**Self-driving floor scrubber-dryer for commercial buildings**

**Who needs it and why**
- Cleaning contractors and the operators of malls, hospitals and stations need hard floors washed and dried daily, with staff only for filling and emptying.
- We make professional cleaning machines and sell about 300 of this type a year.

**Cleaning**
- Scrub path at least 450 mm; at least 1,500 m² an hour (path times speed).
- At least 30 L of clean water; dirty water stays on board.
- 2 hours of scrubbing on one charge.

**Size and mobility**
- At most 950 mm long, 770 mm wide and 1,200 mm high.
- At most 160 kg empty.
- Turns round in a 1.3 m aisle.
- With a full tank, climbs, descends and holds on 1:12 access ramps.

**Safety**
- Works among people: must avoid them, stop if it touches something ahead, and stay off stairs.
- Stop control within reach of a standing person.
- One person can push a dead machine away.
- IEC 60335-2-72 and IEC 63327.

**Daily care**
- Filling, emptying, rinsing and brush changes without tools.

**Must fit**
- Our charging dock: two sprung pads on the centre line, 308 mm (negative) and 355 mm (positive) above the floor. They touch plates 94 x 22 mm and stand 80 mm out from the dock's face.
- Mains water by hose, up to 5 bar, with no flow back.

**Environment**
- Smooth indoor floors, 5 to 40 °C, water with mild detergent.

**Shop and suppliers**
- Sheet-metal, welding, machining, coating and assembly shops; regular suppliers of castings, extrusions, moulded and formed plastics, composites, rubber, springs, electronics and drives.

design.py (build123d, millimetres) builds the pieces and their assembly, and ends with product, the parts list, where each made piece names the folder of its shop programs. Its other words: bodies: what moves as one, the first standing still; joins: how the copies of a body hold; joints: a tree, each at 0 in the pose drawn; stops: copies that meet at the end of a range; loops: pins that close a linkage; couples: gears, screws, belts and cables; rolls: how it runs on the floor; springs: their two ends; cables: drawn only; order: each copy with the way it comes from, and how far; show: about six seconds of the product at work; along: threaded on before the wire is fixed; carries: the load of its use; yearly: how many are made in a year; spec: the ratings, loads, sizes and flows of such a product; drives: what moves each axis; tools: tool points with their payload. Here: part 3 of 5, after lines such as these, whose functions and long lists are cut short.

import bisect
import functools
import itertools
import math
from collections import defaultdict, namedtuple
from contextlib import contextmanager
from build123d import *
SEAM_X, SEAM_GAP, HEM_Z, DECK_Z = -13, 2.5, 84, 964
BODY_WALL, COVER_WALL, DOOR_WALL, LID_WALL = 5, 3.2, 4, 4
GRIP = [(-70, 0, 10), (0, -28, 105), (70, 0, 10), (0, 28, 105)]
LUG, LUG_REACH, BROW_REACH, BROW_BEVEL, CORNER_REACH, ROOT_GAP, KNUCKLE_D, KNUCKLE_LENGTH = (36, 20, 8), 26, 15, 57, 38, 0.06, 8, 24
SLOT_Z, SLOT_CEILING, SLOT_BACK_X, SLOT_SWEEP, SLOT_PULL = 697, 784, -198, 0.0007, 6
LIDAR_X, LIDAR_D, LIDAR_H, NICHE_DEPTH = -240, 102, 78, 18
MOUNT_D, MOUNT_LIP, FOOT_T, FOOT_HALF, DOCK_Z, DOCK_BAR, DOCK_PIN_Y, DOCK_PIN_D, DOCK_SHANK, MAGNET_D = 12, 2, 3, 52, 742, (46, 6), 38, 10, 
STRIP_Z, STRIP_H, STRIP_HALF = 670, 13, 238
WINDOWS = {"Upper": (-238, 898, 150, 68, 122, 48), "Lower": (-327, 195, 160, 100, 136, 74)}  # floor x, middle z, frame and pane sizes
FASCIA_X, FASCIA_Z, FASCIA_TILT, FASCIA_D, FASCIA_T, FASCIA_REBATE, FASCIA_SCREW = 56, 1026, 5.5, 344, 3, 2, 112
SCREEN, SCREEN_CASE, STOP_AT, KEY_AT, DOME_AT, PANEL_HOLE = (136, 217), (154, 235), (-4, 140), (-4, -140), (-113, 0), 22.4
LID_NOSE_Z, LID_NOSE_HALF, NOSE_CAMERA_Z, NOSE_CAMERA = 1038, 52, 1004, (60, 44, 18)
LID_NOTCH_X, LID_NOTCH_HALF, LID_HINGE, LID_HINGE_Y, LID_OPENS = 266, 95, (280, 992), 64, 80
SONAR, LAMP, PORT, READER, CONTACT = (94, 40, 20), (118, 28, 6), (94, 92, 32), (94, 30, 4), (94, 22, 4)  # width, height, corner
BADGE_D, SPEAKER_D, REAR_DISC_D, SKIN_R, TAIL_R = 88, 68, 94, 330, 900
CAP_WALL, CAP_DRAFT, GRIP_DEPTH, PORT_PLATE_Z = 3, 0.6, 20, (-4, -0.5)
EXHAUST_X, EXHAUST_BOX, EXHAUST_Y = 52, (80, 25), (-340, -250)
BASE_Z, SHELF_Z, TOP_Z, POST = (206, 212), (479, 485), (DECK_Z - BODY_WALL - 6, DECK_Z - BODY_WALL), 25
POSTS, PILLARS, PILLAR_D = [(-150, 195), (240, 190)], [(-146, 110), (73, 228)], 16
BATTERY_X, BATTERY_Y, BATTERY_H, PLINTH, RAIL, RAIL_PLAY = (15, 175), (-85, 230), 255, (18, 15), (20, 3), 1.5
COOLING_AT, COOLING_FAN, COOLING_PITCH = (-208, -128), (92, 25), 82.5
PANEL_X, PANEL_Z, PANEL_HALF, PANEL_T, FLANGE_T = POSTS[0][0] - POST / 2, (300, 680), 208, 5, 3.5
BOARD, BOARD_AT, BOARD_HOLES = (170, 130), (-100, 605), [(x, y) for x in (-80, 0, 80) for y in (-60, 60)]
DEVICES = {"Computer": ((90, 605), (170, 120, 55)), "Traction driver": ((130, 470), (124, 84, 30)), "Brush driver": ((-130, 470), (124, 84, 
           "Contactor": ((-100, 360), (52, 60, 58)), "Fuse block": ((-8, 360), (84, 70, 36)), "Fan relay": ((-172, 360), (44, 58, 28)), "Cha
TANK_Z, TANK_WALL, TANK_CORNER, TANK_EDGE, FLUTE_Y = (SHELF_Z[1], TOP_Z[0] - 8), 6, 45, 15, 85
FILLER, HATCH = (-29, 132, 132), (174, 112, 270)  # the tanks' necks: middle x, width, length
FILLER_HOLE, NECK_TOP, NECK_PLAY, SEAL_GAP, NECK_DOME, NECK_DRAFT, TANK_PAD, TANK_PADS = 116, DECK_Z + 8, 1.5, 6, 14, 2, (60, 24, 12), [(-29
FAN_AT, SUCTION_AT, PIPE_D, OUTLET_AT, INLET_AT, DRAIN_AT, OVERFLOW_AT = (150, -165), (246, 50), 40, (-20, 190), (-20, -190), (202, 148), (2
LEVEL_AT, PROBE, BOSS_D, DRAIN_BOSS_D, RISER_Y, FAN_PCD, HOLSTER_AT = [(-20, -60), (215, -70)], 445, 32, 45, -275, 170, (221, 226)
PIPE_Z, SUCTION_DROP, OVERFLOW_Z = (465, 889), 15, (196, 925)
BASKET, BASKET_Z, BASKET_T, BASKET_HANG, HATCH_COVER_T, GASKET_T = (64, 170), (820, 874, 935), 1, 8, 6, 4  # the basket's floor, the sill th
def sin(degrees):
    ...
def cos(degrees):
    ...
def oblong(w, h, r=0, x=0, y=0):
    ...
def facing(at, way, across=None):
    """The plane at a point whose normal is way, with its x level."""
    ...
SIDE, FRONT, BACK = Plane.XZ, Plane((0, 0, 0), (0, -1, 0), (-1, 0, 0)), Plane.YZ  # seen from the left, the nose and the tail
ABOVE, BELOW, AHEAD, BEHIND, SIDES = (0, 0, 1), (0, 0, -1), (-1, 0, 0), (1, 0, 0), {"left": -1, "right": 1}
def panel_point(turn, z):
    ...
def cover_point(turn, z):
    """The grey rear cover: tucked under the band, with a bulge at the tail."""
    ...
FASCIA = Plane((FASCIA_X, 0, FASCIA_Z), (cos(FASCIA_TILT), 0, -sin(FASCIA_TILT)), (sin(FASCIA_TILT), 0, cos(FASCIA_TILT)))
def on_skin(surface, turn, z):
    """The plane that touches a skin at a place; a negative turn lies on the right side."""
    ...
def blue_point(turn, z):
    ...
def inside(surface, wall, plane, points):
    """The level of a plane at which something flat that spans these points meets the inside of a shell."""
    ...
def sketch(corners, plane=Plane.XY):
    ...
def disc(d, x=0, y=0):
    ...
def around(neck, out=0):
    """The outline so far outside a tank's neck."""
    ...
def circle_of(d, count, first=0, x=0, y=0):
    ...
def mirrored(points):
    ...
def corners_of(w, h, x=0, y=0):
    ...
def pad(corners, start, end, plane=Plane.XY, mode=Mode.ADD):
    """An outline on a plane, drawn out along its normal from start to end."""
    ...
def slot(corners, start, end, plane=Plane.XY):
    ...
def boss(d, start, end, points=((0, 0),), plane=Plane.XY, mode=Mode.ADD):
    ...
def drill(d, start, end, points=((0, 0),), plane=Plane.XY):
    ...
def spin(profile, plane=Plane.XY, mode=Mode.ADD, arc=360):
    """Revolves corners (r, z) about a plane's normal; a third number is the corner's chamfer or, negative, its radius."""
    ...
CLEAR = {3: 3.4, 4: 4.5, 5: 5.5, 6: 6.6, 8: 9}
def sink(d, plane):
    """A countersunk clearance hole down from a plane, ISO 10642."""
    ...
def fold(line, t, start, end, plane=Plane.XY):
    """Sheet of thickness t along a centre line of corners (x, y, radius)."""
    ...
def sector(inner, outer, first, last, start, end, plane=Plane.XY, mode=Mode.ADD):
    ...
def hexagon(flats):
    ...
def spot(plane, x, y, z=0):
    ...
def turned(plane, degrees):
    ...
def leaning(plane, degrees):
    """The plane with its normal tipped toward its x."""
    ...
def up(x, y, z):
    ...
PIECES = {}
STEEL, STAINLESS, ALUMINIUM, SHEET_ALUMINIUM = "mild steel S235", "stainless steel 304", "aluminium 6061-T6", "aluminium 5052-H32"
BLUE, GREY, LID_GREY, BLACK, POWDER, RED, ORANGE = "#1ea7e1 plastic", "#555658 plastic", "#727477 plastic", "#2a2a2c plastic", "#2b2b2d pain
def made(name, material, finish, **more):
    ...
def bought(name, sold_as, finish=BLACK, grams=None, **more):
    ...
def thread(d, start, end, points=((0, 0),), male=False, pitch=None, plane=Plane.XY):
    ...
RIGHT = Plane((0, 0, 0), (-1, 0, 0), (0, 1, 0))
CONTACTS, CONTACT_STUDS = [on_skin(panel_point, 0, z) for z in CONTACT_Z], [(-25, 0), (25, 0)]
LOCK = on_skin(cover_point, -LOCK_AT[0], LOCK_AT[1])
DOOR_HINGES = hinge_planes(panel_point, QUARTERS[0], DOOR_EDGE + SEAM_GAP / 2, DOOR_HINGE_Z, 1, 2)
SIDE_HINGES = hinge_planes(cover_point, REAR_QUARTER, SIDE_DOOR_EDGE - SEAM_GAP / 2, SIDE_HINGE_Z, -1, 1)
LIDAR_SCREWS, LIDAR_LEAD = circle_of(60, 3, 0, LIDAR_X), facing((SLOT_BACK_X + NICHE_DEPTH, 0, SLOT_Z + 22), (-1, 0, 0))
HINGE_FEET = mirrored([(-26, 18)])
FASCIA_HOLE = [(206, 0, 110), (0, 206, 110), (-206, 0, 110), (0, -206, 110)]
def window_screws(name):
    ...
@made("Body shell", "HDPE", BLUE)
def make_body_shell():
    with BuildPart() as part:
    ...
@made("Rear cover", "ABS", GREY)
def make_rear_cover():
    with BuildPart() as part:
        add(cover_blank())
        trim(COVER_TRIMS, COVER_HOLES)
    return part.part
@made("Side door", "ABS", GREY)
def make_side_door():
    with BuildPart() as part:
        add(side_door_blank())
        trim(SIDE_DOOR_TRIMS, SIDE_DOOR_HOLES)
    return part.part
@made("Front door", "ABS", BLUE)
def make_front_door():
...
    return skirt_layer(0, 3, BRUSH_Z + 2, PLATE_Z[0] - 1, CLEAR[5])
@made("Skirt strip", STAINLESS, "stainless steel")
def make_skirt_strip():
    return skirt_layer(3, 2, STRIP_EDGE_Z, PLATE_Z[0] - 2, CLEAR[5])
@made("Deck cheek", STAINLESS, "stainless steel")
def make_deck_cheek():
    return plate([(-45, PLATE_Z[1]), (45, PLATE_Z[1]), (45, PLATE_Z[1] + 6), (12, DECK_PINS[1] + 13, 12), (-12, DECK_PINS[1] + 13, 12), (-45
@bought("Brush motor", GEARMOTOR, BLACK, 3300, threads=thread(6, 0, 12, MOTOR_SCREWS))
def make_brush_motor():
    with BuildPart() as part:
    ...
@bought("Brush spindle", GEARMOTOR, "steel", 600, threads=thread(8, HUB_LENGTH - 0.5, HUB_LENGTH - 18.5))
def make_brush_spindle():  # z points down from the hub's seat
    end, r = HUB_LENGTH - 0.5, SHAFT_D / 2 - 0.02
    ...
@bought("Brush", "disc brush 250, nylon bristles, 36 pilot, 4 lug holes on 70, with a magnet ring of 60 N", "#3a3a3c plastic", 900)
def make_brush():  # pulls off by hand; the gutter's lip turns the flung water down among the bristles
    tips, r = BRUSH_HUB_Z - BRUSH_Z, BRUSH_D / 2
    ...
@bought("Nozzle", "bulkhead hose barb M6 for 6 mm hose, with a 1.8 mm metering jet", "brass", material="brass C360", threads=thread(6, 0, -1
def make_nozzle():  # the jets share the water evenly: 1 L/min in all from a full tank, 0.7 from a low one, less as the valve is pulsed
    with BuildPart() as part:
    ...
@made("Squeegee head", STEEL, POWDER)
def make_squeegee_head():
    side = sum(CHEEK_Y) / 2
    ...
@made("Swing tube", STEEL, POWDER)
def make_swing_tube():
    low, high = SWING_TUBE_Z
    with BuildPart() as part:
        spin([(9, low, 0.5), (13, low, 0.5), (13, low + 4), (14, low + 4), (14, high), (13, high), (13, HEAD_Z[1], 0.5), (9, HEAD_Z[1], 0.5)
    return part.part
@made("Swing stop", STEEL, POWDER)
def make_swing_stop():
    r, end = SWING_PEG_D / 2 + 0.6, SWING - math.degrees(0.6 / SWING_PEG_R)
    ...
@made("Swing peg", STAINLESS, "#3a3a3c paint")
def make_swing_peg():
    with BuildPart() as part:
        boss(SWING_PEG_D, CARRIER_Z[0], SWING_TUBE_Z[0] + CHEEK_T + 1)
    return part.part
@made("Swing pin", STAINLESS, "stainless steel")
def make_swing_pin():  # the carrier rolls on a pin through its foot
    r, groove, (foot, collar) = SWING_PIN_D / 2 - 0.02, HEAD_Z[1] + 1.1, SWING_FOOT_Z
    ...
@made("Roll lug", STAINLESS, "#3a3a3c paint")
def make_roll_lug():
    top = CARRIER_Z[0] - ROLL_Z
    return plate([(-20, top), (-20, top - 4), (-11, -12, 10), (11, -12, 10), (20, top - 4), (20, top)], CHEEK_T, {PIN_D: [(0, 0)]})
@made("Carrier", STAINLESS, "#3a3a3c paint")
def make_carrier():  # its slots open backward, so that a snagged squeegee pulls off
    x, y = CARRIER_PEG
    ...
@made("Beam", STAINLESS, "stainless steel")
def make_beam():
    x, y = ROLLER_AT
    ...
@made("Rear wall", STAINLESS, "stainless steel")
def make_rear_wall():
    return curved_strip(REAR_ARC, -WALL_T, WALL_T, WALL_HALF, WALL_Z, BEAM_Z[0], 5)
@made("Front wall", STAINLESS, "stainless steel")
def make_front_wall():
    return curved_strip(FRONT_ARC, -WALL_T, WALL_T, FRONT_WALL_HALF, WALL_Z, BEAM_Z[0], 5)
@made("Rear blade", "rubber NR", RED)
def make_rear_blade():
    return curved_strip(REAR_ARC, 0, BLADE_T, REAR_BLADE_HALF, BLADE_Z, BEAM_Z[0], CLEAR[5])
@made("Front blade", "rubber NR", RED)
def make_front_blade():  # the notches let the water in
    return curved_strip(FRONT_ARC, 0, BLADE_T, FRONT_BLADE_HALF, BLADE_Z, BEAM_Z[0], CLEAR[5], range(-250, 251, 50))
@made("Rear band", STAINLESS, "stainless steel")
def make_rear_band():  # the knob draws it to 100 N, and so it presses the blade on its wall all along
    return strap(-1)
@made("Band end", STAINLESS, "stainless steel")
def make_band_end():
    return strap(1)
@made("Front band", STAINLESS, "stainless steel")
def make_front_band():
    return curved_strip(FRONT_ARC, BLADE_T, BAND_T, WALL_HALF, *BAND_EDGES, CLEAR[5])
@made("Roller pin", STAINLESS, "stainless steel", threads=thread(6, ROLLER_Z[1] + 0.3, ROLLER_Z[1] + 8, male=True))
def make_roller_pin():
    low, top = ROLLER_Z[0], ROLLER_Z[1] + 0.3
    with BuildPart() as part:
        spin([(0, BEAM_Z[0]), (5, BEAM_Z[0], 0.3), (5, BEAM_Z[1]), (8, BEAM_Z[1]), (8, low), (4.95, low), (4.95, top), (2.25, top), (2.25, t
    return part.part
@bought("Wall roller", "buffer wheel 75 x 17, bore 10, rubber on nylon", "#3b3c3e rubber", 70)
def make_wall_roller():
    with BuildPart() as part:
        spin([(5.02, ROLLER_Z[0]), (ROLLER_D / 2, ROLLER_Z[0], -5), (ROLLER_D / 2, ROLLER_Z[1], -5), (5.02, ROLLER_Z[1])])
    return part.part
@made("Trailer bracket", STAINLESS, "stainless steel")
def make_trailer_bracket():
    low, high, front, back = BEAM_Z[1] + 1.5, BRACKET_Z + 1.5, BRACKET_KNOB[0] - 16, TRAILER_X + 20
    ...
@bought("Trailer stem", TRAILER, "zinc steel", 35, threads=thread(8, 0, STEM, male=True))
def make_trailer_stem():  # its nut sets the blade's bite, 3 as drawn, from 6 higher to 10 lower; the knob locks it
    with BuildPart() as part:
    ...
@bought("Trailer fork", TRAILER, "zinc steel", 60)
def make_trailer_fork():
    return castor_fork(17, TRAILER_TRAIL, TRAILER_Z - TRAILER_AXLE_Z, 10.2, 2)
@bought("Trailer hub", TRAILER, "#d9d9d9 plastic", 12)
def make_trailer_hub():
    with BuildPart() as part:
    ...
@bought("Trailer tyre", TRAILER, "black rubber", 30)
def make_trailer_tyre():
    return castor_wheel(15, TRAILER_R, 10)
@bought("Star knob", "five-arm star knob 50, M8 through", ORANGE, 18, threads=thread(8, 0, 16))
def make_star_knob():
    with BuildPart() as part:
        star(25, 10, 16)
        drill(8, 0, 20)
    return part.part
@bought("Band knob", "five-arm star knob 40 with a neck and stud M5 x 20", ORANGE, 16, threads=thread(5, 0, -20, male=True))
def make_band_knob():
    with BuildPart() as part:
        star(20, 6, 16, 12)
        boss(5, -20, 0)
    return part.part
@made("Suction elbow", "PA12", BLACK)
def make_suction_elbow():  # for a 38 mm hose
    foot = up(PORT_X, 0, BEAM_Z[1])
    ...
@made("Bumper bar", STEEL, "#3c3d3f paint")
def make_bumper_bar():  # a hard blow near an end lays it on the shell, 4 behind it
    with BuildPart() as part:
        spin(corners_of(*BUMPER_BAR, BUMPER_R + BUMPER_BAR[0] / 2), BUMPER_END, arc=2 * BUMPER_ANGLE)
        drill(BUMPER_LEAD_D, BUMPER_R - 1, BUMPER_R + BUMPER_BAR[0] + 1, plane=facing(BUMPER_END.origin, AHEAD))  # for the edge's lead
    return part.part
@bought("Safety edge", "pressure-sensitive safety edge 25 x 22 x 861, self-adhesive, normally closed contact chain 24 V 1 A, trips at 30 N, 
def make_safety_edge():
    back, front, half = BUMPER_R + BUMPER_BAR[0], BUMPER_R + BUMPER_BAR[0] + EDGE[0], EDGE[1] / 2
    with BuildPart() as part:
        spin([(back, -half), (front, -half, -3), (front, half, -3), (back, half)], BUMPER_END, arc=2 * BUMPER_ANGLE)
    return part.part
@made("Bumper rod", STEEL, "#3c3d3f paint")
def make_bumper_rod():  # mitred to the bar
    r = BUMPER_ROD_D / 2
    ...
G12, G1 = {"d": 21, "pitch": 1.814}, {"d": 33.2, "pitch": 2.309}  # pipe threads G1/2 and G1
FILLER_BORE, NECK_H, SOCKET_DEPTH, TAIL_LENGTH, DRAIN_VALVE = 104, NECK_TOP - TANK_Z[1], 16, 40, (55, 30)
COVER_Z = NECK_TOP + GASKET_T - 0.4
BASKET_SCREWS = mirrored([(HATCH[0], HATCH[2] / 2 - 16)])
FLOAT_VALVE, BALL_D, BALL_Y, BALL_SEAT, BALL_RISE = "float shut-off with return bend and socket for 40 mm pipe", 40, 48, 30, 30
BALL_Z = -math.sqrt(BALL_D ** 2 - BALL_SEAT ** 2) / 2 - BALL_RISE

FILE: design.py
VALVES = {"Ball valve": 55, "Strainer": 60, "Solenoid valve": 50, "Check valve": 45}  # length from face to face
FEED_LINE, FILL_LINE = ["Ball valve", "Strainer", "Solenoid valve", "Feed tee"], ["Solenoid valve", "Check valve", "Strainer", "Hose tail"]  # from the tank down
MUFFLER_AT = Vector(EXHAUST_X, RISER_Y, SHELF_Z[0] - 40)
HORN_TURN = math.degrees(math.atan2(RISER_Y - FAN_AT[1], EXHAUST_X - FAN_AT[0]) + math.asin(45 / math.dist(FAN_AT, (EXHAUST_X, RISER_Y))))
HORN = facing((45 * sin(HORN_TURN), -45 * cos(HORN_TURN), -40), (cos(HORN_TURN), sin(HORN_TURN), 0))
SUCTION_TAIL, DRAIN_SEAT = up(*SUCTION_AT, PIPE_Z[0] - SUCTION_DROP), up(*DRAIN_AT, TANK_Z[0] - 10)


def face_z(line, name):
    """The height of a fitting's upper face, in a line of them under the clean tank."""
    return TANK_Z[0] - 8 - sum(VALVES[above] for above in line[:line.index(name)])


def pipe_ends(length=None):
    return thread(start=0, end=12, male=True, **G12) + (thread(start=-length, end=13 - length, **G12) if length else [])


def valve_body(length):
    spin([(6, 12), (10.5, 12, 1), (10.5, 0), (15, 0, 1), (15, -length, 1), (10.5, -length), (10.5, 13 - length), (6, 13 - length)])


def barb(d, start, end, plane):
    spin([(0, start), (d / 2, start), (d / 2, end - 8), (d / 2 + 0.7, end - 7), (d / 2 - 0.3, end), (0, end)], plane)
    drill(0.65 * d, 0, end, plane=plane)


@made("Standpipe", "HDPE", BLACK)
def make_standpipe():  # alike at both ends; the O-rings go on with silicone grease
    (foot, top), bore = PIPE_Z, PIPE_D - 4.8
    with BuildPart() as part:
        spin([(bore / 2, foot), *lead_in(PIPE_D, foot, -1), *lead_in(PIPE_D, top, 1)[::-1], (bore / 2, top)])
    return part.part


@made("Overflow pipe", "HDPE", BLACK)
def make_overflow_pipe():  # takes 10 L/min to the floor with 10 mm over its lip, so that a stuck fill valve puts no pressure on the tank
    return make_ring(BOSS_D - 4, BOSS_D, *OVERFLOW_Z)


@bought("Pipe tail", "socket-weld hose tail, 40 mm pipe to barb for a 38 mm hose", BLACK, material="HDPE")
def make_pipe_tail():
    barbs = [corner for z in (-TAIL_LENGTH, 10 - TAIL_LENGTH, 20 - TAIL_LENGTH) for corner in ((18.6, z), (20, z + 8), (18.6, z + 8))]
    with BuildPart() as part:
        spin([(16, -TAIL_LENGTH), *barbs, (18.6, -5), (25, -5), (25, SOCKET_DEPTH), (PIPE_D / 2, SOCKET_DEPTH, 0.8), (PIPE_D / 2, 0), (16, 0)])
    return part.part


@made("Tank pad", "foam", "black rubber")
def make_tank_pad():  # self-adhesive EPDM sponge, squeezed by a third; it presses with the tank 3 short or 5 tall, and the neck slides in its seal
    return plate(oblong(*TANK_PAD[:2]), TANK_PAD[2])


@bought("Tank neck", "spin-weld neck 4 inch, female thread", "#e4e8ea plastic", material="HDPE", threads=thread(FILLER_BORE, NECK_H, NECK_H - 16, pitch=4))
def make_tank_neck():
    with BuildPart() as part:
        spin([(FILLER_BORE / 2, NECK_H, 0.5), (FILLER[1] / 2, NECK_H, 1), (FILLER[1] / 2, 0), (FILLER_HOLE / 2, 0), (FILLER_HOLE / 2, -TANK_WALL), (FILLER_BORE / 2, -TANK_WALL)])
    return part.part


@bought("Filler cap", "screw cap 4 inch, vented", "#2f6fd0 plastic", material="PP", threads=thread(FILLER_BORE, NECK_H, NECK_H - 11, male=True, pitch=4))
def make_filler_cap():
    r = FILLER_BORE / 2
    with BuildPart() as part:
        spin([(0, NECK_H + 5), (r + 9, NECK_H + 5, 1), (r + 9, NECK_H), (r, NECK_H), (r, NECK_H - 12, 1), (r - 5, NECK_H - 12), (r - 5, NECK_H + 1), (0, NECK_H + 1)])
        pad(oblong(10, 80, 4), NECK_H + 5, NECK_H + 14)
        drill(4, 0, NECK_H + 5, [(-25, 0), (25, 0)])
    return part.part


def deck_seal(neck):
    """Closes the gap between the deck and a neck, so that spilt water runs off the front of the deck, outside."""
    with BuildPart() as part:
        pad(around(neck, SEAL_GAP + 0.5), DECK_Z - BODY_WALL + 0.5, DECK_Z)
        pad(around(neck, SEAL_GAP + 5), DECK_Z, DECK_Z + 2.5)
        slot(around(neck, -0.6), DECK_Z - BODY_WALL, DECK_Z + 2.5)
    return part.part


@bought("Filler seal", "edge trim with hollow rubber seal for a 6 mm gap, 435 long, ends joined", "black rubber", material="rubber EPDM")
def make_filler_seal():
    return deck_seal(FILLER)


@bought("Hatch seal", "edge trim with hollow rubber seal for a 6 mm gap, 690 long, ends joined", "black rubber", material="rubber EPDM")
def make_hatch_seal():
    return deck_seal(HATCH)


@made("Hatch cover", "acrylic", "clear")
def make_hatch_cover():  # lifts off by hand, with the basket; its weight makes the first seal, and the fan then squeezes the gasket with up to 450 N
    return plate(around(HATCH, 3), HATCH_COVER_T, {CLEAR[5]: BASKET_SCREWS})


@made("Hatch gasket", "foam", "black rubber")
def make_hatch_gasket():  # closed-cell EPDM sponge, self-adhesive
    with BuildPart() as part:
        pad(around(HATCH, 3), 0, GASKET_T)
        slot(around(HATCH, -TANK_WALL - 1), 0, GASKET_T)
    return part.part


@made("Debris basket", STAINLESS, "stainless steel")
def make_debris_basket():  # holds 0.6 L; the round ends of its two flanges centre the cover in the neck
    (w, length), (floor, sill, wall), x, t = BASKET, BASKET_Z, HATCH[0], BASKET_T
    top, r, relief = COVER_Z - BASKET_HANG - t / 2, 1.5 * t, 2.5 * t
    hanger = [(HATCH[2] / 2, top), (length / 2, top, r), (length / 2, floor, r)]
    with BuildPart() as part:
        fold([(-c[0], *c[1:]) for c in hanger] + hanger[::-1], t, x - w / 2 + relief, x + w / 2 - relief, BACK)
        fold([(x - w / 2, wall), (x - w / 2, floor, r), (x + w / 2, floor, r), (x + w / 2, sill)], t, relief - length / 2, length / 2 - relief, SIDE)
        pad(around(HATCH, -TANK_WALL - NECK_PLAY), floor - t, COVER_Z, mode=Mode.INTERSECT)
        for y in range(-60, 61, 12):
            slot(oblong(w - 24, 3, 1.5, x, y), floor - t, floor + t)
            slot(oblong(3, sill - floor - 24, 1.5, y, (floor + sill) / 2), x - w, x + w, BACK)
        drill(CLEAR[5], top - t, top + t, BASKET_SCREWS)
    return part.part


@bought("Tank boss", "spin-weld fitting G1/2 female", "#e4e8ea plastic", material="HDPE", threads=thread(start=-8, end=TANK_WALL, **G12))
def make_tank_boss():
    with BuildPart() as part:
        spin([(10.5, -8), (22, -8, 1), (22, 0), (BOSS_D / 2, 0), (BOSS_D / 2, TANK_WALL), (10.5, TANK_WALL)])
    return part.part


@bought("Drain boss", "spin-weld fitting G1 female", "#8d9296 plastic", material="HDPE", threads=thread(start=-10, end=TANK_WALL, **G1))
def make_drain_boss():
    with BuildPart() as part:
        spin([(G1["d"] / 2, -10), (29, -10, 1), (29, 0), (DRAIN_BOSS_D / 2, 0), (DRAIN_BOSS_D / 2, TANK_WALL), (G1["d"] / 2, TANK_WALL)])
    return part.part


@bought("Drain valve", "ball valve G1 male to barb for a 32 mm hose, butterfly handle", BLACK, 170, material="PP", threads=thread(start=0, end=14, male=True, **G1))
def make_drain_valve():  # shut in work, so that the hose is stowed, taken out and uncapped dry
    body, tail = DRAIN_VALVE
    barbs = [corner for z in (-body - tail, 10 - body - tail) for corner in ((15.6, z), (17, z + 8), (15.6, z + 8))]
    with BuildPart() as part:
        spin([(12.5, -body - tail), *barbs, (15.6, -body), (22, -body, 2), (22, 0, 1), (G1["d"] / 2, 0), (G1["d"] / 2, 14, 1), (12.5, 14)])
        boss(25, -body / 2 - 8, -body / 2 + 8)  # the ball
        boss(14, 18, 28, [(0, -body / 2)], RIGHT)
        pad(oblong(44, 10, 4, 0, -body / 2), 28, 40, RIGHT)
    return part.part


@bought("Level sensor", "capacitive level probe G1/2, 445 mm, 24 V", BLACK, 90, threads=pipe_ends())
def make_level_sensor():
    with BuildPart() as part:
        spin([(0, -14), (6, -14), (6, 0), (10.5, 0), (10.5, 12, 1), (6, 12), (6, PROBE, 1), (0, PROBE)])
        pad(hexagon(27), -8, 0)
    return part.part


def ring_groove(d, plane):
    """For an O-ring of 3 mm cord, which it squeezes by a fifth onto a pipe."""
    drill(d + 4.8, -2, 2, plane=plane)


def pipe_socket(top):
    """Pushes onto a standpipe as far as its shoulder."""
    spin([(PIPE_D / 2 + 0.25, -SOCKET_DEPTH, 0.8), (25, -SOCKET_DEPTH), (25, top), (PIPE_D / 2 - 2.4, top), (PIPE_D / 2 - 2.4, 0), (PIPE_D / 2 + 0.25, 0)])
    ring_groove(PIPE_D, up(0, 0, -SOCKET_DEPTH / 2))


@bought("Float cage", FLOAT_VALVE, "#e6e6e6 plastic", material="PP")
def make_float_cage():
    at, r, floor = up(0, BALL_Y, 0), BALL_D / 2, BALL_Z - BALL_D / 2
    with BuildPart() as part:
        spin([(0, floor - 2), (r + 2.8, floor - 2, 1), (r + 2.8, 0), (r + 0.2, 0), (r + 0.2, floor), (0, floor)], at)
        for first in range(0, 360, 60):
            sector(r - 2, r + 4, first, first + 40, floor + 4, -3, at, Mode.SUBTRACT)
        pad(oblong(50, 50 + BALL_Y, 25, 0, BALL_Y / 2), 0, 32)
        slot(oblong(45, 45 + BALL_Y, 22.5, 0, BALL_Y / 2), 3, 29.5)
        drill(PIPE_D - 4.8, 0, 3)
        drill(BALL_SEAT, 0, 3, plane=at)
        pipe_socket(1)
    return part.part


@bought("Float ball", FLOAT_VALVE, ORANGE, 9)
def make_float_ball():  # hollow
    with BuildPart() as part:
        Sphere(BALL_D / 2)
    return part.part


@bought("Inlet bend", "push-fit bend 90 degrees for 40 mm pipe", "#e6e6e6 plastic", material="PP")
def make_inlet_bend():  # shoots the dirty water into the basket
    with BuildPart() as part:
        for d, mode in ((PIPE_D, Mode.ADD), (PIPE_D - 4.8, Mode.SUBTRACT)):
            revolve(up(0, 0, 2) * Face(Wire.make_circle(d / 2)), Axis((-26, 0, 2), (0, -1, 0)), 90, mode=mode)
        pipe_socket(2)
    return part.part


@bought("Check valve", "double check valve G1/2 male and female, for drinking water, with a flow regulator of 8 L/min", "brass", 130, threads=pipe_ends(VALVES["Check valve"]))
def make_check_valve():
    with BuildPart() as part:
        valve_body(VALVES["Check valve"])
    return part.part


@bought("Ball valve", "ball valve G1/2 male and female", "brass", 190, threads=pipe_ends(VALVES["Ball valve"]))
def make_ball_valve():
    with BuildPart() as part:
        valve_body(VALVES["Ball valve"])
        boss(10, 12, 24, [(0, -24)], RIGHT)
        pad(oblong(12, 44, 5, 0, -38), 24, 27, RIGHT)
    return part.part


@bought("Strainer", "line strainer G1/2, 80 micron, with bowl", "#c9d4da plastic", 90, threads=pipe_ends(VALVES["Strainer"]))
def make_strainer():
    with BuildPart() as part:
        valve_body(VALVES["Strainer"])
        spin([(0, 11), (18, 11), (18, 60, -8), (0, 60)], spot(FRONT, 0, -24))
    return part.part


@bought("Solenoid valve", "direct-acting solenoid valve G1/2, 0 to 6 bar, 24 V 8 W, normally shut", BLACK, 160, threads=pipe_ends(VALVES["Solenoid valve"]))
def make_solenoid_valve():
    with BuildPart() as part:
        valve_body(VALVES["Solenoid valve"])
        pad(oblong(30, 32, 5, 0, -19), 11, 52, FRONT)
    return part.part


@bought("Feed tee", "manifold G1/2 male to two 6 mm barbs", BLACK, material="PP", threads=pipe_ends())
def make_feed_tee():
    with BuildPart() as part:
        spin([(0, -16), (6, -16), (6, 12), (10.5, 12, 1), (10.5, 0), (14, 0), (14, -20, 2), (0, -20)])
        for plane in (FRONT, SIDE):
            barb(7, 10, 32, spot(plane, 0, -10))
    return part.part


@bought("Hose tail", "elbow G1/2 male to 13 mm barb", BLACK, material="PP", threads=pipe_ends())
def make_hose_tail():
    with BuildPart() as part:
        spin([(0, -18), (6, -18), (6, 12), (10.5, 12, 1), (10.5, 0), (14, 0), (14, -22, 2), (0, -22)])
        barb(13, 10, 38, spot(RIGHT, 0, -11))
    return part.part

@bought("Fan", "two-stage tangential bypass vacuum motor 24 V 500 W, 18 kPa, with an inlet socket for 40 mm pipe", "zinc steel", 2600)
def make_fan():
    with BuildPart() as part:
        spin([(PIPE_D / 2 + 0.25, 0, 0.8), (72, 0, -6), (72, -76, -8), (45, -76), (45, -150, 3), (36, -150), (36, -172, -5), (0, -172), (0, -66), (66, -66), (66, -24), (PIPE_D / 2 + 0.25, -24)])
        ring_groove(PIPE_D, up(0, 0, -6))
        for at in FAN_SCREWS:
            pad(oblong(34, 20, 8, FAN_PCD / 2 - 8), -FAN_FOOT, 0, turned(Plane.XY, math.degrees(math.atan2(at[1], at[0]))))
        drill(CLEAR[5], -FAN_FOOT, 0, FAN_SCREWS)
        boss(32, 30, 82, plane=HORN)
        drill(28, 0, 82, plane=HORN)
    return part.part


@bought("Muffler", "absorption silencer 60 x 230, ports 32, foam lined", BLACK, 260)
def make_muffler():
    foot = RISER_TOP - MUFFLER_AT.Z
    with BuildPart() as part:
        spin([(16.25, foot - 12, 0.8), (21, foot - 12), (21, foot + 2), (30, foot + 10), (30, 24, -6), (0, 24), (0, 18), (14, 18), (14, foot), (16.25, foot)])
        ring_groove(32, up(0, 0, foot - 6))
        boss(32, -46, -20, plane=facing((0, 0, 0), HORN.z_dir))
        drill(28, -46, 0, plane=facing((0, 0, 0), HORN.z_dir))
    return part.part


@bought("Drain cap", "screw cap with tail for a 32 mm drain hose", ORANGE, material="PP")
def make_drain_cap():
    with BuildPart() as part:
        spin([(0, 8), (20, 8, 2), (20, 40, 1), (16, 40), (16, 58), (14, 58), (14, 11), (0, 11)])
    return part.part


@bought("Drain holster", "spring clip cup for a 40 mm hose end", BLACK, material="PP")
def make_drain_holster():
    with BuildPart() as part:
        spin([(CLEAR[6] / 2, 0), (22, 0, 1), (22, 28), (20, 28, 0.8), (20, 8), (17, 8), (17, 3), (CLEAR[6] / 2, 3)])
        slot(oblong(60, 4), 10, 28)
    return part.part


# ---------------------------------------------------------------- what the shells carry: z stands out from the skin
PANEL_THREAD, LOCK_THREAD = {"d": 22, "pitch": 1}, {"d": 16, "pitch": 1}
LIDAR, TOUCHSCREEN, STOP_BUTTON, BEACON = "16-line lidar 12 V 9 W, Ethernet", "10.1 inch touch monitor 12 V", "emergency stop 22 mm, two contacts, normally closed", "status beacon 22 mm, 24 V"
CAM_LOCK, LID_STAY = "quarter-turn cam lock 16 mm with detent", "torque hinge 4 N m, stop at 80 degrees"
CAMERA, CAMERA_SCREWS, CAMERA_DEPTH = (90, 25, 25), [(-22.5, 0), (22.5, 0)], 32
SPEAKER_SCREWS, PORT_FITTINGS, SONAR_PLUG = circle_of(57, 4, 45), [(-21, 0), (21, 0)], 8
CAM_REACH, CAM_T, BOOT_GRIP, LUG_SLANT, SMOKED = 44, 3, 0.8, 3, "#5c5d60 smoked plastic"
CAM_Z = inside(blue_point, BODY_WALL + ROOT_GAP + LUG[2] + 0.3, LOCK, mirrored([(CAM_REACH, 7)]))
STAY_SCREWS = [(170, 0), (186, 0)]  # along the fascia from its middle
FRAME_Z = (-LID_WALL - 6, -LID_WALL)


def plug(outline, depth, proud, r=SKIN_R):
    """Fills an opening, with its face curved like the shell."""
    pad(outline, -depth, proud + 2)
    boss(2 * r, -100, 100, [(0, proud - r)], SIDE, Mode.INTERSECT)


def snug(size, play=0.04):
    return oblong(size[0] - play, size[1] - play, size[2] - play / 2)


def groove(d, width, floor, points=((0, 0),)):
    for x, y in points:
        spin([(d / 2 - width, floor), (d / 2, floor), (d / 2, 5), (d / 2 - width, 5)], up(x, y, 0), Mode.SUBTRACT)


@made("Lug", "HDPE", BLUE)
def make_lug():
    return plate(oblong(*LUG[:2], 0, LUG_REACH - LUG[0] / 2), LUG[2], {INSERT_D: [(0, 0)]})


@made("Cover lug", "HDPE", BLUE)
def make_cover_lug():  # drilled aslant, so that it lies along the curved wall
    with BuildPart() as part:
        add(plate(oblong(*LUG[:2], 0, LUG_REACH - LUG[0] / 2), LUG[2]))
        drill(INSERT_D, -2, LUG[2] + 2, plane=leaning(Plane.XY, -LUG_SLANT))
    return part.part


@made("Corner lug", "HDPE", BLUE)
def make_corner_lug():  # the long one, at the door's top corners
    return plate(oblong(CORNER_REACH + 10, LUG[1], 0, (CORNER_REACH - 10) / 2), LUG[2], {INSERT_D: [(0, 0)]})


@made("Brow lug", "HDPE", BLUE)
def make_brow_lug():  # the short one; its bevel lies in the hollow under the upper camera's recess
    _, w, t = LUG
    with BuildPart() as part:
        pad([(-10, 0), (BROW_REACH + t * math.tan(math.radians(BROW_BEVEL)), 0), (BROW_REACH, t), (-10, t)], -w / 2, w / 2, SIDE)
        drill(INSERT_D, 0, t)
    return part.part


@bought("Door buffer", "push-in rubber buffer 10 x 3 for a 5.6 mm hole", "black rubber", material="rubber EPDM")
def make_door_buffer():
    with BuildPart() as part:
        spin([(0, -12), (2.3, -12), (3.6, -LUG[2] - 0.1), (3, -LUG[2] - 0.1), (3, 0), (5, 0), (5, 3, -1.5), (0, 3)])
    return part.part


def boot(size, depth, proud):
    """The rubber jacket of a push-fit unit: oversize in its opening, with a barb behind the wall."""
    plug(snug(size, -BOOT_GRIP), depth, proud)
    extrude(sketch(snug(size, -BOOT_GRIP - 1.2), up(0, 0, 4 - depth)), 3, dir=BELOW, taper=12)


@bought("Sonar", "ultrasonic ranging pair 5 V, RS-485 with in and out plugs, in a barbed rubber boot", BLACK, 55, material="rubber EPDM")
def make_sonar():
    with BuildPart() as part:
        boot(SONAR, 16, 0.5)
        groove(24, 2, -2.5, [(-19, 0), (19, 0)])
        boss(10, -21, -16, [(-SONAR_PLUG, 0), (SONAR_PLUG, 0)])
    return part.part


@bought("Marker lamp", "LED side marker 24 V 1 W, in a barbed rubber boot", "#3d3a22 plastic", 45, material="rubber EPDM")
def make_marker_lamp():
    with BuildPart() as part:
        boot(LAMP, 15, 0)
        groove(8, 1, -6, [(-50, 0), (50, 0)])  # its own two screw heads
        spin([(0, -3), (5, -3), (5, 0, -2.5), (0, 0)], up(-34, 2, 0))
        boss(8, -19, -15)
    return part.part


@bought("Dock reader", "infrared dock receiver 5 V", "#3a3a3c plastic", 35)
def make_dock_reader():
    with BuildPart() as part:
        plug(snug(READER), 14, 0)
        boss(10, -19, -14)
    return part.part


@bought("Nose camera", "camera module 5 V USB with microphones", "#38383a plastic", 40)
def make_nose_camera():
    with BuildPart() as part:
        plug(snug(NOSE_CAMERA), 16, 0.8, 250)
        groove(18, 2, -1)
        drill(3, -3, 2, [(-24, 0), (24, 0)])
    return part.part


@bought("Light strip", "flexible LED strip 24 V 6 W in a silicone sleeve", "#4b2622 plastic", 70)
def make_light_strip():
    front, back = ([on_skin(panel_point, turn, STRIP_Z).offset(-depth).origin for turn in range(-66, 67, 6)] for depth in (1.5, 8))
    with BuildPart() as part:
        front, back = ([(p.X, p.Y, STRIP_Z - STRIP_H) for p in line] for line in (front, back))
        extrude(Face(Wire([Edge.make_spline(front), Edge.make_line(front[-1], back[-1]), Edge.make_spline(back[::-1]), Edge.make_line(back[0], front[0])])), 2 * STRIP_H, dir=(0, 0, 1))
        pad(snug((2 * STRIP_HALF, STRIP_H, 3.5)), 0, 400, spot(FRONT, 0, STRIP_Z), Mode.INTERSECT)
    return part.part


def drafted(outline, top, depth, draft=CAP_DRAFT, mode=Mode.ADD):
    """An outline drawn down from a level, narrowing by its draft."""
    extrude(sketch(outline, up(0, 0, top)), depth, dir=BELOW, taper=draft, mode=mode)


def cap(d, depth, r):
    """A hollow round cover, its face curved like the shell."""
    with BuildPart(mode=Mode.PRIVATE) as hollow:
        drafted(disc(d - 2 * CAP_WALL), 0, depth, -CAP_DRAFT)
        boss(2 * (r - CAP_WALL), -100, 100, [(0, -r)], SIDE, Mode.INTERSECT)
        fillet(hollow.faces().filter_by(GeomType.CYLINDER).edges(), CAP_WALL / 4)
    drafted(disc(d), 0, depth)
    boss(2 * r, -100, 100, [(0, -r)], SIDE, Mode.INTERSECT)
    add(hollow.part, mode=Mode.SUBTRACT)


@made("Badge", "HDPE", BLACK)
def make_badge():
    with BuildPart() as part:
        spin([(0, -11), (BADGE_D / 2, -11, 0.5), (BADGE_D / 2, -2.5, 0.5), (0, -2.5)])
    return part.part


@made("Rear insert", "ABS", "#3a3a3c plastic")
def make_rear_insert():
    with BuildPart() as part:
        cap(REAR_DISC_D - 0.2, 7, TAIL_R)
        groove(62, 3, -1.5)
        groove(7, 1, -1.5, circle_of(78, 4, 45))  # the piece is glued; its four screw heads are moulded on
    return part.part


@made("Port plate", "ABS", "#3a3a3c plastic")
def make_port_plate():
    low, high = PORT_PLATE_Z
    with BuildPart() as part:
        drafted(oblong(PORT[0] - 0.1, PORT[1] - 0.1, PORT[2]), high, high - low)
        drill(PANEL_HOLE, low, high, PORT_FITTINGS)
        groove(7, 1, high - 1, corners_of(56, 56))  # the piece is glued; its four screw heads are moulded on
    return part.part


def grip_form(inset, depth):
    with BuildPart(mode=Mode.PRIVATE) as part:
        extrude(offset(sketch(GRIP), -inset, mode=Mode.PRIVATE), depth, dir=BELOW, taper=2 * CAP_DRAFT)
        fillet(part.edges().group_by(Axis.Z)[0], 1.5 * CAP_WALL - inset)
    return part.part


@made("Grip cup", "ABS", BLACK)
def make_grip_cup():
    with BuildPart() as part:
        add(grip_form(0.1, GRIP_DEPTH))
        add(grip_form(CAP_WALL, GRIP_DEPTH - CAP_WALL), mode=Mode.SUBTRACT)
    return part.part


@made("Speaker bezel", "HDPE", BLACK)
def make_speaker_bezel():
    with BuildPart() as part:
        spin([(23, -8), (SPEAKER_D / 2, -8, 0.5), (SPEAKER_D / 2, -1, 0.5), (23, -1, 1)])
        for at in SPEAKER_SCREWS:
            sink(3, up(*at, -1))
    return part.part


@bought("Speaker", "waterproof loudspeaker 2 inch, 4 ohm 5 W, with grille", "#38383a plastic", 110, threads=thread(3, -8, -12, SPEAKER_SCREWS))
def make_speaker():
    with BuildPart() as part:
        spin([(0, -1), (22.8, -2.5, -2), (22.8, -8), (32.5, -8), (32.5, -12), (24, -12), (18, -20), (18, -30, 1), (0, -30)])
        drill(3, -12, -8, SPEAKER_SCREWS)
    return part.part


def port_fitting(bore):
    spin([(bore / 2, 8), (11, 8, 1), (11, PORT_PLATE_Z[0]), (14, PORT_PLATE_Z[0]), (14, -30, 2), (0, -30), (0, -24), (bore / 2, -24)])
    barb(13, 10, 34, Plane((0, 0, -19), (1, 0, 0), (0, -1, 0)))


@bought("Fill coupling", "self-sealing bulkhead water coupling M22, with a quick-release elbow behind", "stainless steel", 70, threads=thread(start=PORT_PLATE_Z[0], end=8, male=True, **PANEL_THREAD))
def make_fill_coupling():
    with BuildPart() as part:
        port_fitting(12)
    return part.part


@bought("Charge socket", "panel socket M22 with sprung shutter, two female poles 30 A and a pilot contact, angled plug behind", BLACK, 60, threads=thread(start=PORT_PLATE_Z[0], end=8, male=True, **PANEL_THREAD))
def make_charge_socket():  # dead until the charger's pilot closes its relay, which also locks the drives out
    with BuildPart() as part:
        port_fitting(16)
        boss(16, -24, 6)  # the shutter
        slot(oblong(15, 0.8), 5, 6)
    return part.part


@bought("Panel nut", "lock nut M22 x 1", "nickel", 6, threads=thread(start=0, end=3, **PANEL_THREAD))
def make_panel_nut():
    return make_nut(PANEL_THREAD["d"], 26, 3)


@made("Contact", "brass C260", "brass")
def make_contact():
    r, (w, h, corner) = 360, CONTACT
    with BuildPart() as part:
        half = math.degrees(w / 2 / (r + 4))
        sector(r, r + 4, 90 - half, 90 + half, -h / 2, h / 2, Plane((0, 0, 0.1 - r), SIDE.x_dir, SIDE.z_dir))
        fillet(part.edges().sort_by(SortBy.LENGTH)[:4], corner)
        drill(5, -10, 10, CONTACT_STUDS)
    return part.part


def window_frame(name):
    w, h, pane_w, pane_h = WINDOWS[name][2:]
    with BuildPart() as part:
        pad(oblong(w, h, 2), 0, 1.5)
        slot(oblong(pane_w - 4, pane_h - 4, 3), 0, 1.5)
        drill(CLEAR[3], 0, 1.5, window_screws(name))
    return part.part


def window_pane(name):
    return plate(oblong(WINDOWS[name][4] - 1, WINDOWS[name][5] - 1, 6), 3)


def camera_bracket(name):
    w, h = WINDOWS[name][2:4]
    foot, web = -BODY_WALL - 0.75, -CAMERA_DEPTH - 0.75
    with BuildPart() as part:
        fold([(-w / 2 - 1, foot), (-54, foot, 2.25), (-54, web, 2.25), (54, web, 2.25), (54, foot, 2.25), (w / 2 + 1, foot)], 1.5, -h / 2 - 1, h / 2 + 1, SIDE)
        drill(4.2, -10, 0, window_screws(name))
        drill(CLEAR[3], -40, -20, CAMERA_SCREWS)
        drill(16, -40, -20)
    return part.part


@made("Upper window frame", STAINLESS, "stainless steel")
def make_upper_window_frame():
    return window_frame("Upper")


@made("Lower window frame", STAINLESS, "stainless steel")
def make_lower_window_frame():
    return window_frame("Lower")


@made("Upper pane", "acrylic", SMOKED)
def make_upper_pane():
    return window_pane("Upper")


@made("Lower pane", "acrylic", SMOKED)
def make_lower_pane():
    return window_pane("Lower")


@made("Upper camera bracket", STAINLESS, "stainless steel")
def make_upper_camera_bracket():
    return camera_bracket("Upper")


@made("Lower camera bracket", STAINLESS, "stainless steel")
def make_lower_camera_bracket():
    return camera_bracket("Lower")


@bought("Depth camera", "stereo depth camera 5 V 3 W USB", "#9a9da1 paint", 75, threads=thread(3, 0, 5, CAMERA_SCREWS))
def make_depth_camera():
    with BuildPart() as part:
        pad(oblong(*CAMERA[:2], CAMERA[1] / 2), 0, CAMERA[2])
        drill(9, CAMERA[2] - 1.5, CAMERA[2], [(x, 0) for x in (-32, -14, 8, 30)])
        drill(3, 0, 5, CAMERA_SCREWS)
    return part.part


@bought("Lidar base", LIDAR, "#e8e8ea paint", 380, threads=thread(5, 0, 11, circle_of(60, 3)))
def make_lidar_base():
    with BuildPart() as part:
        spin([(0, 0), (LIDAR_D / 2, 0, 1), (LIDAR_D / 2, 17), (0, 17)])
        drill(5, 0, 11, circle_of(60, 3))
    return part.part


@bought("Lidar window", LIDAR, "#141250 plastic", 300)
def make_lidar_window():
    with BuildPart() as part:
        boss(LIDAR_D - 1, 17, LIDAR_H - 14)
    return part.part


@bought("Lidar rim", LIDAR, "#e8e8ea paint", 100)
def make_lidar_rim():
    return make_ring(LIDAR_D - 8, LIDAR_D, LIDAR_H - 14, LIDAR_H)


@bought("Lidar top", LIDAR, "#151517 plastic", 50)
def make_lidar_top():
    with BuildPart() as part:
        boss(LIDAR_D - 8, LIDAR_H - 14, LIDAR_H)
    return part.part


# The lidar is screwed to a steel foot, and hangs in the door on rubber. As the door shuts, the foot runs onto two pins on the frame, and a magnet draws it flat against their bar.
FOOT_Z, DOCK_X = SLOT_Z - DOOR_WALL - MOUNT_LIP, PILLARS[0][0] - PILLAR_D / 2 - DOCK_BAR[1]
DOCK, DOCK_PINS, DOCK_SCREWS = facing((DOCK_X, 0, DOCK_Z), AHEAD), [(-DOCK_PIN_Y, 0), (DOCK_PIN_Y, 0)], [(-PILLARS[0][1], 0), (PILLARS[0][1], 0)]
CORD_EYE = (-FOOT_HALF + 8, -30)


@bought("Lidar mount", "soft rubber mount with a steel sleeve M5 x 8, for a 12 mm hole in 4 mm wall", "black rubber", material="rubber EPDM")
def make_lidar_mount():
    r, low = MOUNT_D / 2 + 0.2, -DOOR_WALL - MOUNT_LIP
    with BuildPart() as part:
        spin([(2.6, low), (r + 1, low, 0.8), (r + 1, -DOOR_WALL), (r, -DOOR_WALL), (r, 0), (r + 3, 0), (r + 3, MOUNT_LIP), (2.6, MOUNT_LIP)])
    return part.part


@made("Lidar foot", STEEL, "zinc steel")
def make_lidar_foot():
    x, z = DOCK_X - FOOT_T / 2, FOOT_Z - FOOT_T / 2
    with BuildPart() as part:
        fold([(LIDAR_X - 28, z), (x, z, 1.5 * FOOT_T), (x, DOCK_Z + DOCK_BAR[0] / 2)], FOOT_T, -FOOT_HALF, FOOT_HALF, SIDE)
        drill(CLEAR[5], FOOT_Z - FOOT_T, FOOT_Z, LIDAR_SCREWS)
        drill(DOCK_PIN_D + 0.2, 0, FOOT_T, DOCK_PINS, DOCK)
        drill(5, 0, FOOT_T, [CORD_EYE], DOCK)
    return part.part


@made("Dock bar", SHEET_ALUMINIUM, "aluminium")
def make_dock_bar():
    return plate(oblong(2 * PILLARS[0][1] + 24, DOCK_BAR[0], 6), DOCK_BAR[1], {CLEAR[5]: DOCK_SCREWS, DOCK_SHANK: DOCK_PINS, MAGNET_D + 0.2: [(0, 0)]})


@made("Dock pin", "stainless steel 303", "stainless steel")
def make_dock_pin():  # its cone catches the foot 3.5 off its place
    r, shank = DOCK_PIN_D / 2, DOCK_SHANK / 2 + 0.02
    with BuildPart() as part:
        spin([(0, -DOCK_BAR[1]), (shank, -DOCK_BAR[1], 0.5), (shank, 0), (r, 0), (r, 1.2), (1.5, 9), (0, 9)])
    return part.part


# The lower depth camera sees the floor from 0.45 m ahead of the castor, and the robot comes up to an edge at 0.3 m/s. The five drop sensors are the last guard: at that speed it
# stands in 62 mm on a wet floor (0.1 s, then 1.4 m/s2), and they look down 98 ahead of the castor, and 215 ahead of each wheel and 34 outside it.
# In reverse it creeps at 0.1 m/s and stands in 21 at most; the rear two look down 97 behind the axle.
@bought("Drop sensor", "infrared drop sensor 24 V, 40 to 300 mm", BLACK, 40)
def make_drop_sensor():
    with BuildPart() as part:
        pad(oblong(20, 30, 3), -40, 0)
        pad(oblong(12, 52, 5), -3, 0)
        drill(CLEAR[4], -3, 0, DROP_SCREWS)
    return part.part


def leaf_seat(hinges, surface, wall, side, span=(3, 23), half=16):
    """Where a hinge's leaf lies on the inside of a shell, seen from the hinge."""
    near, far = (min(inside(surface, wall, h, [(side * x, y) for y in (-half, 0, half)]) for h in hinges) for x in span)
    return Plane((side * sum(span) / 2, 0, (near + far) / 2), (span[1] - span[0], 0, side * (far - near)), (side * (near - far), 0, span[1] - span[0]))


DOOR_LEAF, BODY_LEAF = leaf_seat(DOOR_HINGES, panel_point, DOOR_WALL, 1, (3, 13)), leaf_seat(DOOR_HINGES, blue_point, BODY_WALL, -1, (6, 26), LUG_REACH).offset(-LUG[2] - 2 * ROOT_GAP)
SIDE_LEAF, COVER_LEAF = (leaf_seat(SIDE_HINGES, cover_point, COVER_WALL, side) for side in (1, -1))


def hinge_leaf(seat, spans, bore, screwed=False):
    side, edge = math.copysign(1, seat.origin.X), 2 * seat.origin.X - math.copysign(4, seat.origin.X)
    level = lambda x: seat.origin.Z + (x - seat.origin.X) * seat.x_dir.Z / seat.x_dir.X
    with BuildPart() as part:
        pad([(side, level(side)), (edge, level(edge)), (edge, level(edge) - 1.7), (side, level(side) - 1.7)], -16, 16, SIDE)
        for start, end in spans:
            boss(KNUCKLE_D, start, end, plane=SIDE)
            pad([(-side * 0.8, 0), (side * 0.8, 0), (side * 0.8, level(side)), (side, level(side)), (side, level(side) - 1.7), (-side * 0.8, level(side) - 1.7)], start, end, SIDE)
        drill(bore, -20, 20, plane=SIDE)
        if screwed:
            drill(CLEAR[4], -3, 1, plane=seat)
    return part.part


OUTER_KNUCKLES, MIDDLE_KNUCKLE = [(-KNUCKLE_LENGTH / 2, -6.1), (6.1, KNUCKLE_LENGTH / 2)], [(-6, 6)]


@bought("Door leaf", "concealed cranked hinge 24, door leaf, bond-on", "chrome", material=STAINLESS)
def make_door_leaf():
    return hinge_leaf(DOOR_LEAF, MIDDLE_KNUCKLE, 4.1)


@bought("Body leaf", "concealed cranked hinge 24, frame leaf, screw-on", "chrome", material=STAINLESS)
def make_body_leaf():
    return hinge_leaf(BODY_LEAF, OUTER_KNUCKLES, 4, True)


@bought("Side door leaf", "concealed hinge 24, door leaf, bond-on", "chrome", material="zinc")
def make_side_door_leaf():
    return hinge_leaf(SIDE_LEAF, MIDDLE_KNUCKLE, 4.1)


@bought("Cover leaf", "concealed hinge 24, frame leaf, bond-on", "chrome", material="zinc")
def make_cover_leaf():
    return hinge_leaf(COVER_LEAF, OUTER_KNUCKLES, 4)


@bought("Lock barrel", CAM_LOCK, "chrome", 22, threads=thread(start=0, end=-12, male=True, **LOCK_THREAD))
def make_lock_barrel():
    with BuildPart() as part:
        spin([(5.05, 3), (10, 3, 1.5), (10, 0), (8, 0), (8, -12), (5.05, -12)])
    return part.part


@bought("Lock plug", CAM_LOCK, "chrome", 16, threads=thread(4, CAM_Z - CAM_T, CAM_Z + 7))
def make_lock_plug():
    with BuildPart() as part:
        spin([(0, 5), (6.5, 5, 0.5), (6.5, 3.05), (5, 3.05), (5, -12.05), (6.5, -12.05), (6.5, CAM_Z), (0, CAM_Z)])
        pad(oblong(6, 6), CAM_Z - CAM_T + 0.1, CAM_Z)
        pad(oblong(3, 12, 1), 5, 12)
        drill(4, CAM_Z - CAM_T, CAM_Z + 7)
    return part.part


@bought("Lock nut", "lock nut M16 x 1", "nickel", 2.5, threads=thread(start=0, end=3, **LOCK_THREAD))
def make_lock_nut():
    return make_nut(LOCK_THREAD["d"], 19, 3)


@made("Lock cam", STAINLESS, "stainless steel")
def make_lock_cam():
    with BuildPart() as part:
        pad(oblong(CAM_REACH + 9, 19, 7, (CAM_REACH - 9) / 2), 0, CAM_T)
        slot(oblong(6.2, 6.2), 0, CAM_T)
    return part.part


# ---------------------------------------------------------------- the lid's pieces: z stands out from the fascia's plane
@made("Lid frame", SHEET_ALUMINIUM, "aluminium")
def make_lid_frame():
    with BuildPart() as part:
        boss(FASCIA_D + 20, *FRAME_Z)
        pad(oblong(70, 2 * LID_HINGE_Y + 28, 8, 160), *FRAME_Z)
        slot(FASCIA_HOLE, *FRAME_Z)
        drill(4, *FRAME_Z, corners_of(2 * FASCIA_SCREW, 2 * FASCIA_SCREW))
        for at in mirrored([(x, LID_HINGE_Y) for x, _ in STAY_SCREWS]):
            sink(4, up(*at, FRAME_Z[1]))
    return part.part


STAY_AXIS = FASCIA.to_local_coords(Vector(LID_HINGE[0], 0, LID_HINGE[1]))


@bought("Stay base", LID_STAY, BLACK, 70)
def make_stay_base():
    foot = DECK_Z - LID_HINGE[1]
    with BuildPart() as part:
        pad(oblong(24, 50, 4, -24), foot, foot + 4)
        for start in (10.1, -17):
            pad([(-20, foot + 4), (-12, foot + 4), (10, 2, 7), (-4, 10, 7)], start, start + 6.9, SIDE)
        boss(6, -11, 11, plane=SIDE)
        pad(oblong(6, 6, 0, -6, -11), -11, 11, SIDE)  # the stop
        drill(CLEAR[5], foot, foot + 4, HINGE_FEET)
    return part.part


@bought("Stay arm", LID_STAY, BLACK, 50, threads=thread(4, FRAME_Z[0], FRAME_Z[0] - 6, STAY_SCREWS))
def make_stay_arm():
    with BuildPart() as part:
        pad([(STAY_SCREWS[0][0] - 8, FRAME_Z[0]), (STAY_AXIS.X, FRAME_Z[0]), (STAY_AXIS.X, FRAME_Z[0] - 6), (STAY_SCREWS[0][0] - 8, FRAME_Z[0] - 6)], -10, 10, SIDE)
        boss(14, -10, 10, [(STAY_AXIS.X, STAY_AXIS.Z)], SIDE)
        pad(oblong(11, 6, 0, 5.5), -10, 10, turned(spot(SIDE, STAY_AXIS.X, STAY_AXIS.Z), LID_OPENS + FASCIA_TILT - 90))  # the heel that meets the stop
        drill(6.02, -10, 10, [(STAY_AXIS.X, STAY_AXIS.Z)], SIDE)
        drill(4, FRAME_Z[0] - 6, FRAME_Z[0], STAY_SCREWS)
    return part.part


@bought("Lid grommet", "sleeve grommet for a 21 mm hole in 5 mm wall", "black rubber", material="rubber EPDM")
def make_lid_grommet():  # stands proud, so that water spilt on the deck stays out of the electrics
    with BuildPart() as part:
        spin([(8.5, -BODY_WALL - 2), (10.5, -BODY_WALL - 2), (11.8, -BODY_WALL), (10.8, -BODY_WALL), (10.8, 0), (14, 0), (14, 2), (11, 3), (11, 10, -1), (8.5, 10, -1)])
    return part.part


@made("Fascia", "acrylic", "#111113 plastic")
def make_fascia():
    with BuildPart() as part:
        add(plate(disc(FASCIA_D), FASCIA_T, {PANEL_HOLE: [STOP_AT, KEY_AT, DOME_AT], CLEAR[4]: corners_of(2 * FASCIA_SCREW, 2 * FASCIA_SCREW)}))
        slot(oblong(SCREEN[0] + 0.6, SCREEN[1] + 0.6, 0.5), 0, FASCIA_T)
    return part.part


@bought("Screen", TOUCHSCREEN, "#7df4ff plastic", 220)
def make_screen():
    return plate(oblong(*SCREEN, 0.5), FASCIA_T)


@bought("Screen case", TOUCHSCREEN, BLACK, 650)
def make_screen_case():
    with BuildPart() as part:
        pad(oblong(*SCREEN_CASE, 5), -12, 0)
        pad(oblong(90, 150, 5, -15), -26, -12)
    return part.part


def panel_stem():
    """What a 22 mm control has below its panel's face."""
    spin([(0, 0), (11, 0), (11, -10), (9.5, -10), (9.5, -40, 1), (0, -40)])


PANEL_STEM = thread(start=0, end=-10, male=True, **PANEL_THREAD)


@bought("Stop switch", STOP_BUTTON, "chrome", 45, threads=PANEL_STEM)
def make_stop_switch():
    with BuildPart() as part:
        panel_stem()
        spin([(0, 0), (14, 0), (14, 5, 1), (9, 7), (9, 16), (16, 20), (16, 24), (0, 24)])
    return part.part


@bought("Stop cap", STOP_BUTTON, "#c8383c plastic", 8)
def make_stop_cap():
    with BuildPart() as part:
        spin([(0, 24), (16, 24), (16, 29, -3), (0, 31)])
    return part.part


@bought("Key switch", "key switch 22 mm, 24 V 5 A, with key", "#e6e6e8 paint", 50, threads=PANEL_STEM)
def make_key_switch():
    with BuildPart() as part:
        panel_stem()
        spin([(0, 0), (13, 0), (13, 4, 1.5), (0, 4)])
        pad([(-5, 4), (5, 4), (8, 12), (8, 26, 3), (-8, 26, 3), (-8, 12)], -1.25, 1.25, SIDE)
        slot(oblong(8, 4, 1.5, 0, 21), -2, 2, SIDE)
    return part.part


@bought("Beacon base", BEACON, "#19191b plastic", 40, threads=PANEL_STEM)
def make_beacon_base():
    with BuildPart() as part:
        panel_stem()
        boss(44, 0, 16)
    return part.part


@bought("Beacon dome", BEACON, "#f2cf5e plastic", 15)
def make_beacon_dome():
    with BuildPart() as part:
        spin([(0, 16), (21.5, 16), (21.5, 41, -21), (0, 41)])
    return part.part


# ---------------------------------------------------------------- electrics
@bought("Battery", "lithium iron phosphate pack 24 V 100 Ah, with management board for 150 A, thermistor, its own 200 A fuse and a 175 A plug", "#30343a paint", 24000)
def make_battery():
    w, length, middle = BATTERY_X[1] - BATTERY_X[0], BATTERY_Y[1] - BATTERY_Y[0], sum(BATTERY_Y) / 2
    with BuildPart() as part:
        pad(oblong(w, length, 6, 0, middle), 0, BATTERY_H)
        pad(oblong(w + 2 * PLINTH[0], length, 2, 0, middle), 0, PLINTH[1])
        pad(oblong(36, 22, 3, 50, BATTERY_H - 60), 0, BATTERY_Y[1] + 14, RIGHT)  # socket
        slot(oblong(80, 22, 8, -20, BATTERY_H - 30), BATTERY_Y[1] - 20, BATTERY_Y[1], RIGHT)  # grip
    return part.part


def device(name, fins=0, rows=(-1,)):
    """A cased unit on a flange, with its sockets in a row along the foot (-1) or the head (1) of its face."""
    w, h, depth = DEVICES[name][1]
    with BuildPart() as part:
        pad(oblong(w + 22, h, 3), 0, FLANGE_T)
        pad(oblong(w, h, 4), FLANGE_T, depth)
        for way in rows:
            slot(oblong(w - 10, 14, 1, 0, way * (h / 2 - 11)), depth - 6, depth)
        for k in range(fins):
            slot(oblong(4, h - 24, 0, (k - (fins - 1) / 2) * 9, 12), depth - 8, depth)
        drill(CLEAR[4], 0, FLANGE_T, device_screws(name))
    return part.part


@bought("Computer", "fanless navigation computer 12 V 45 W, with inertial sensor, Wi-Fi, Ethernet, USB, CAN, RS-485 and audio", "#33363b paint", 1500)
def make_computer():
    return device("Computer", 17)


@bought("Traction driver", "two-channel brushless servo driver 24 V, 2 x 30 A peak, CAN, encoder inputs and brake outputs", "#1f2a44 paint", 550)
def make_traction_driver():
    return device("Traction driver", 13)


@bought("Brush driver", "two-channel motor driver 24 V, 2 x 30 A peak, CAN, current sensing", "#1f2a44 paint", 550)
def make_brush_driver():
    return device("Brush driver", 13)


@bought("Contactor", "contactor 200 A, coil 24 V 8 W", BLACK, 430)
def make_contactor():
    return device("Contactor")


@bought("Fuse block", "covered fuse block with a 150 A main fuse, ways of 60, 40, 10 and 5 A, and a return bar", BLACK, 260)
def make_fuse_block():
    return device("Fuse block", rows=(-1, 1))


@bought("Branch fuses", "covered fuse block 200 A with ways of 60, 60, 30 and 10 A", BLACK, 200)
def make_branch_fuses():
    return device("Branch fuses")


@bought("Fan relay", "solid-state relay 24 V 40 A", BLACK, 110)
def make_fan_relay():
    return device("Fan relay")


@bought("Charge relay", "two-channel solid-state relay 24 V, 2 x 60 A, blocking both ways", BLACK, 130)
def make_charge_relay():  # keeps the contacts dead until the dock answers, and the rear socket until a charger is in it
    return device("Charge relay")


@bought("Converter", "converter 24 V to 12 V 10 A, with remote on/off", "aluminium", 280)
def make_converter():
    return device("Converter", 6)


@bought("Cooling fan", "axial fan 92 x 25, 24 V 6 W, 130 m3/h, IP55, with guards", BLACK, 130)
def make_cooling_fan():  # blows air from under the chassis up over the electrics; it leaves past the suction motor and the hem. At 80 m3/h, 300 W warm it by 11 K
    size, high = COOLING_FAN
    with BuildPart() as part:
        pad(oblong(size, size, 5), 0, high)
        for inner in (17, 26, 35):
            for first in range(0, 360, 90):
                sector(inner, inner + 8, first + 3, first + 87, 0, high, mode=Mode.SUBTRACT)
        drill(CLEAR[4], 0, high, corners_of(COOLING_PITCH, COOLING_PITCH))
    return part.part


@made("Control board", "FR4", "green")
def make_control_board():
    return plate(oblong(*BOARD, 3), 1.6, {3.2: BOARD_HOLES})


# ---------------------------------------------------------------- where each copy stands, in the order of assembly
PLACES, BODIES, JOINS, JOINTS, ORDER = defaultdict(list), {"frame": []}, [], [], []
LOOPS, STOPS, COUPLES, DRIVES, SPRINGS, BENCHES, CARRIERS = [], [], [], [], [], [ORDER], ["frame"]


def numbers(vector):
    return [round(v, 4) + 0 for v in vector]


def place(name, at=Plane.XY, body=None):
    PLACES[name].append(at.location)
    BODIES.setdefault(body or CARRIERS[-1], []).append(f"{name}-{len(PLACES[name])}")
    return f"{name}-{len(PLACES[name])}"


def put(copies, way, travel=40, **joins):
    """One step; way is where it comes from, or a list of moves from its place outward. The first copy takes the joins."""
    BENCHES[-1].append({"put": copies, **({"path": [numbers(move) for move in way]} if isinstance(way, list) else {"from": numbers(way), "travel": travel})})
    for kind, others in joins.items():
        JOINS.extend([copies[0], other, kind] for other in ([others] if isinstance(others, str) else others))
    return copies


def fit(name, at=Plane.XY, way=None, travel=40, **joins):
    return put([place(name, at)], at.z_dir if way is None else way, travel, **joins)[0]

def screws(kind, d, length, planes, room=2):
    """Those at the wheels, brushes, motors and fan are set with medium thread-locker."""
    name = f"{kind} M{d}x{length}"
    PIECES[name] = {"bought": f"{SCREWS[kind][0]} M{d}x{length}", "finish": "blackened steel" if d <= 4 else "stainless steel"}
    return [fit(name, plane, travel=length + room) for plane in planes]


def spots(plane, points, z=0):
    return [spot(plane, x, y, z) for x, y in points]


@contextmanager
def bench(name, way, travel=60, **joins):
    """What is fitted inside is built aside first."""
    BENCHES.append([])
    yield
    steps = BENCHES.pop()
    BENCHES[-1].append({"group": name, "steps": steps})
    put([f"@{name}"], way, travel)
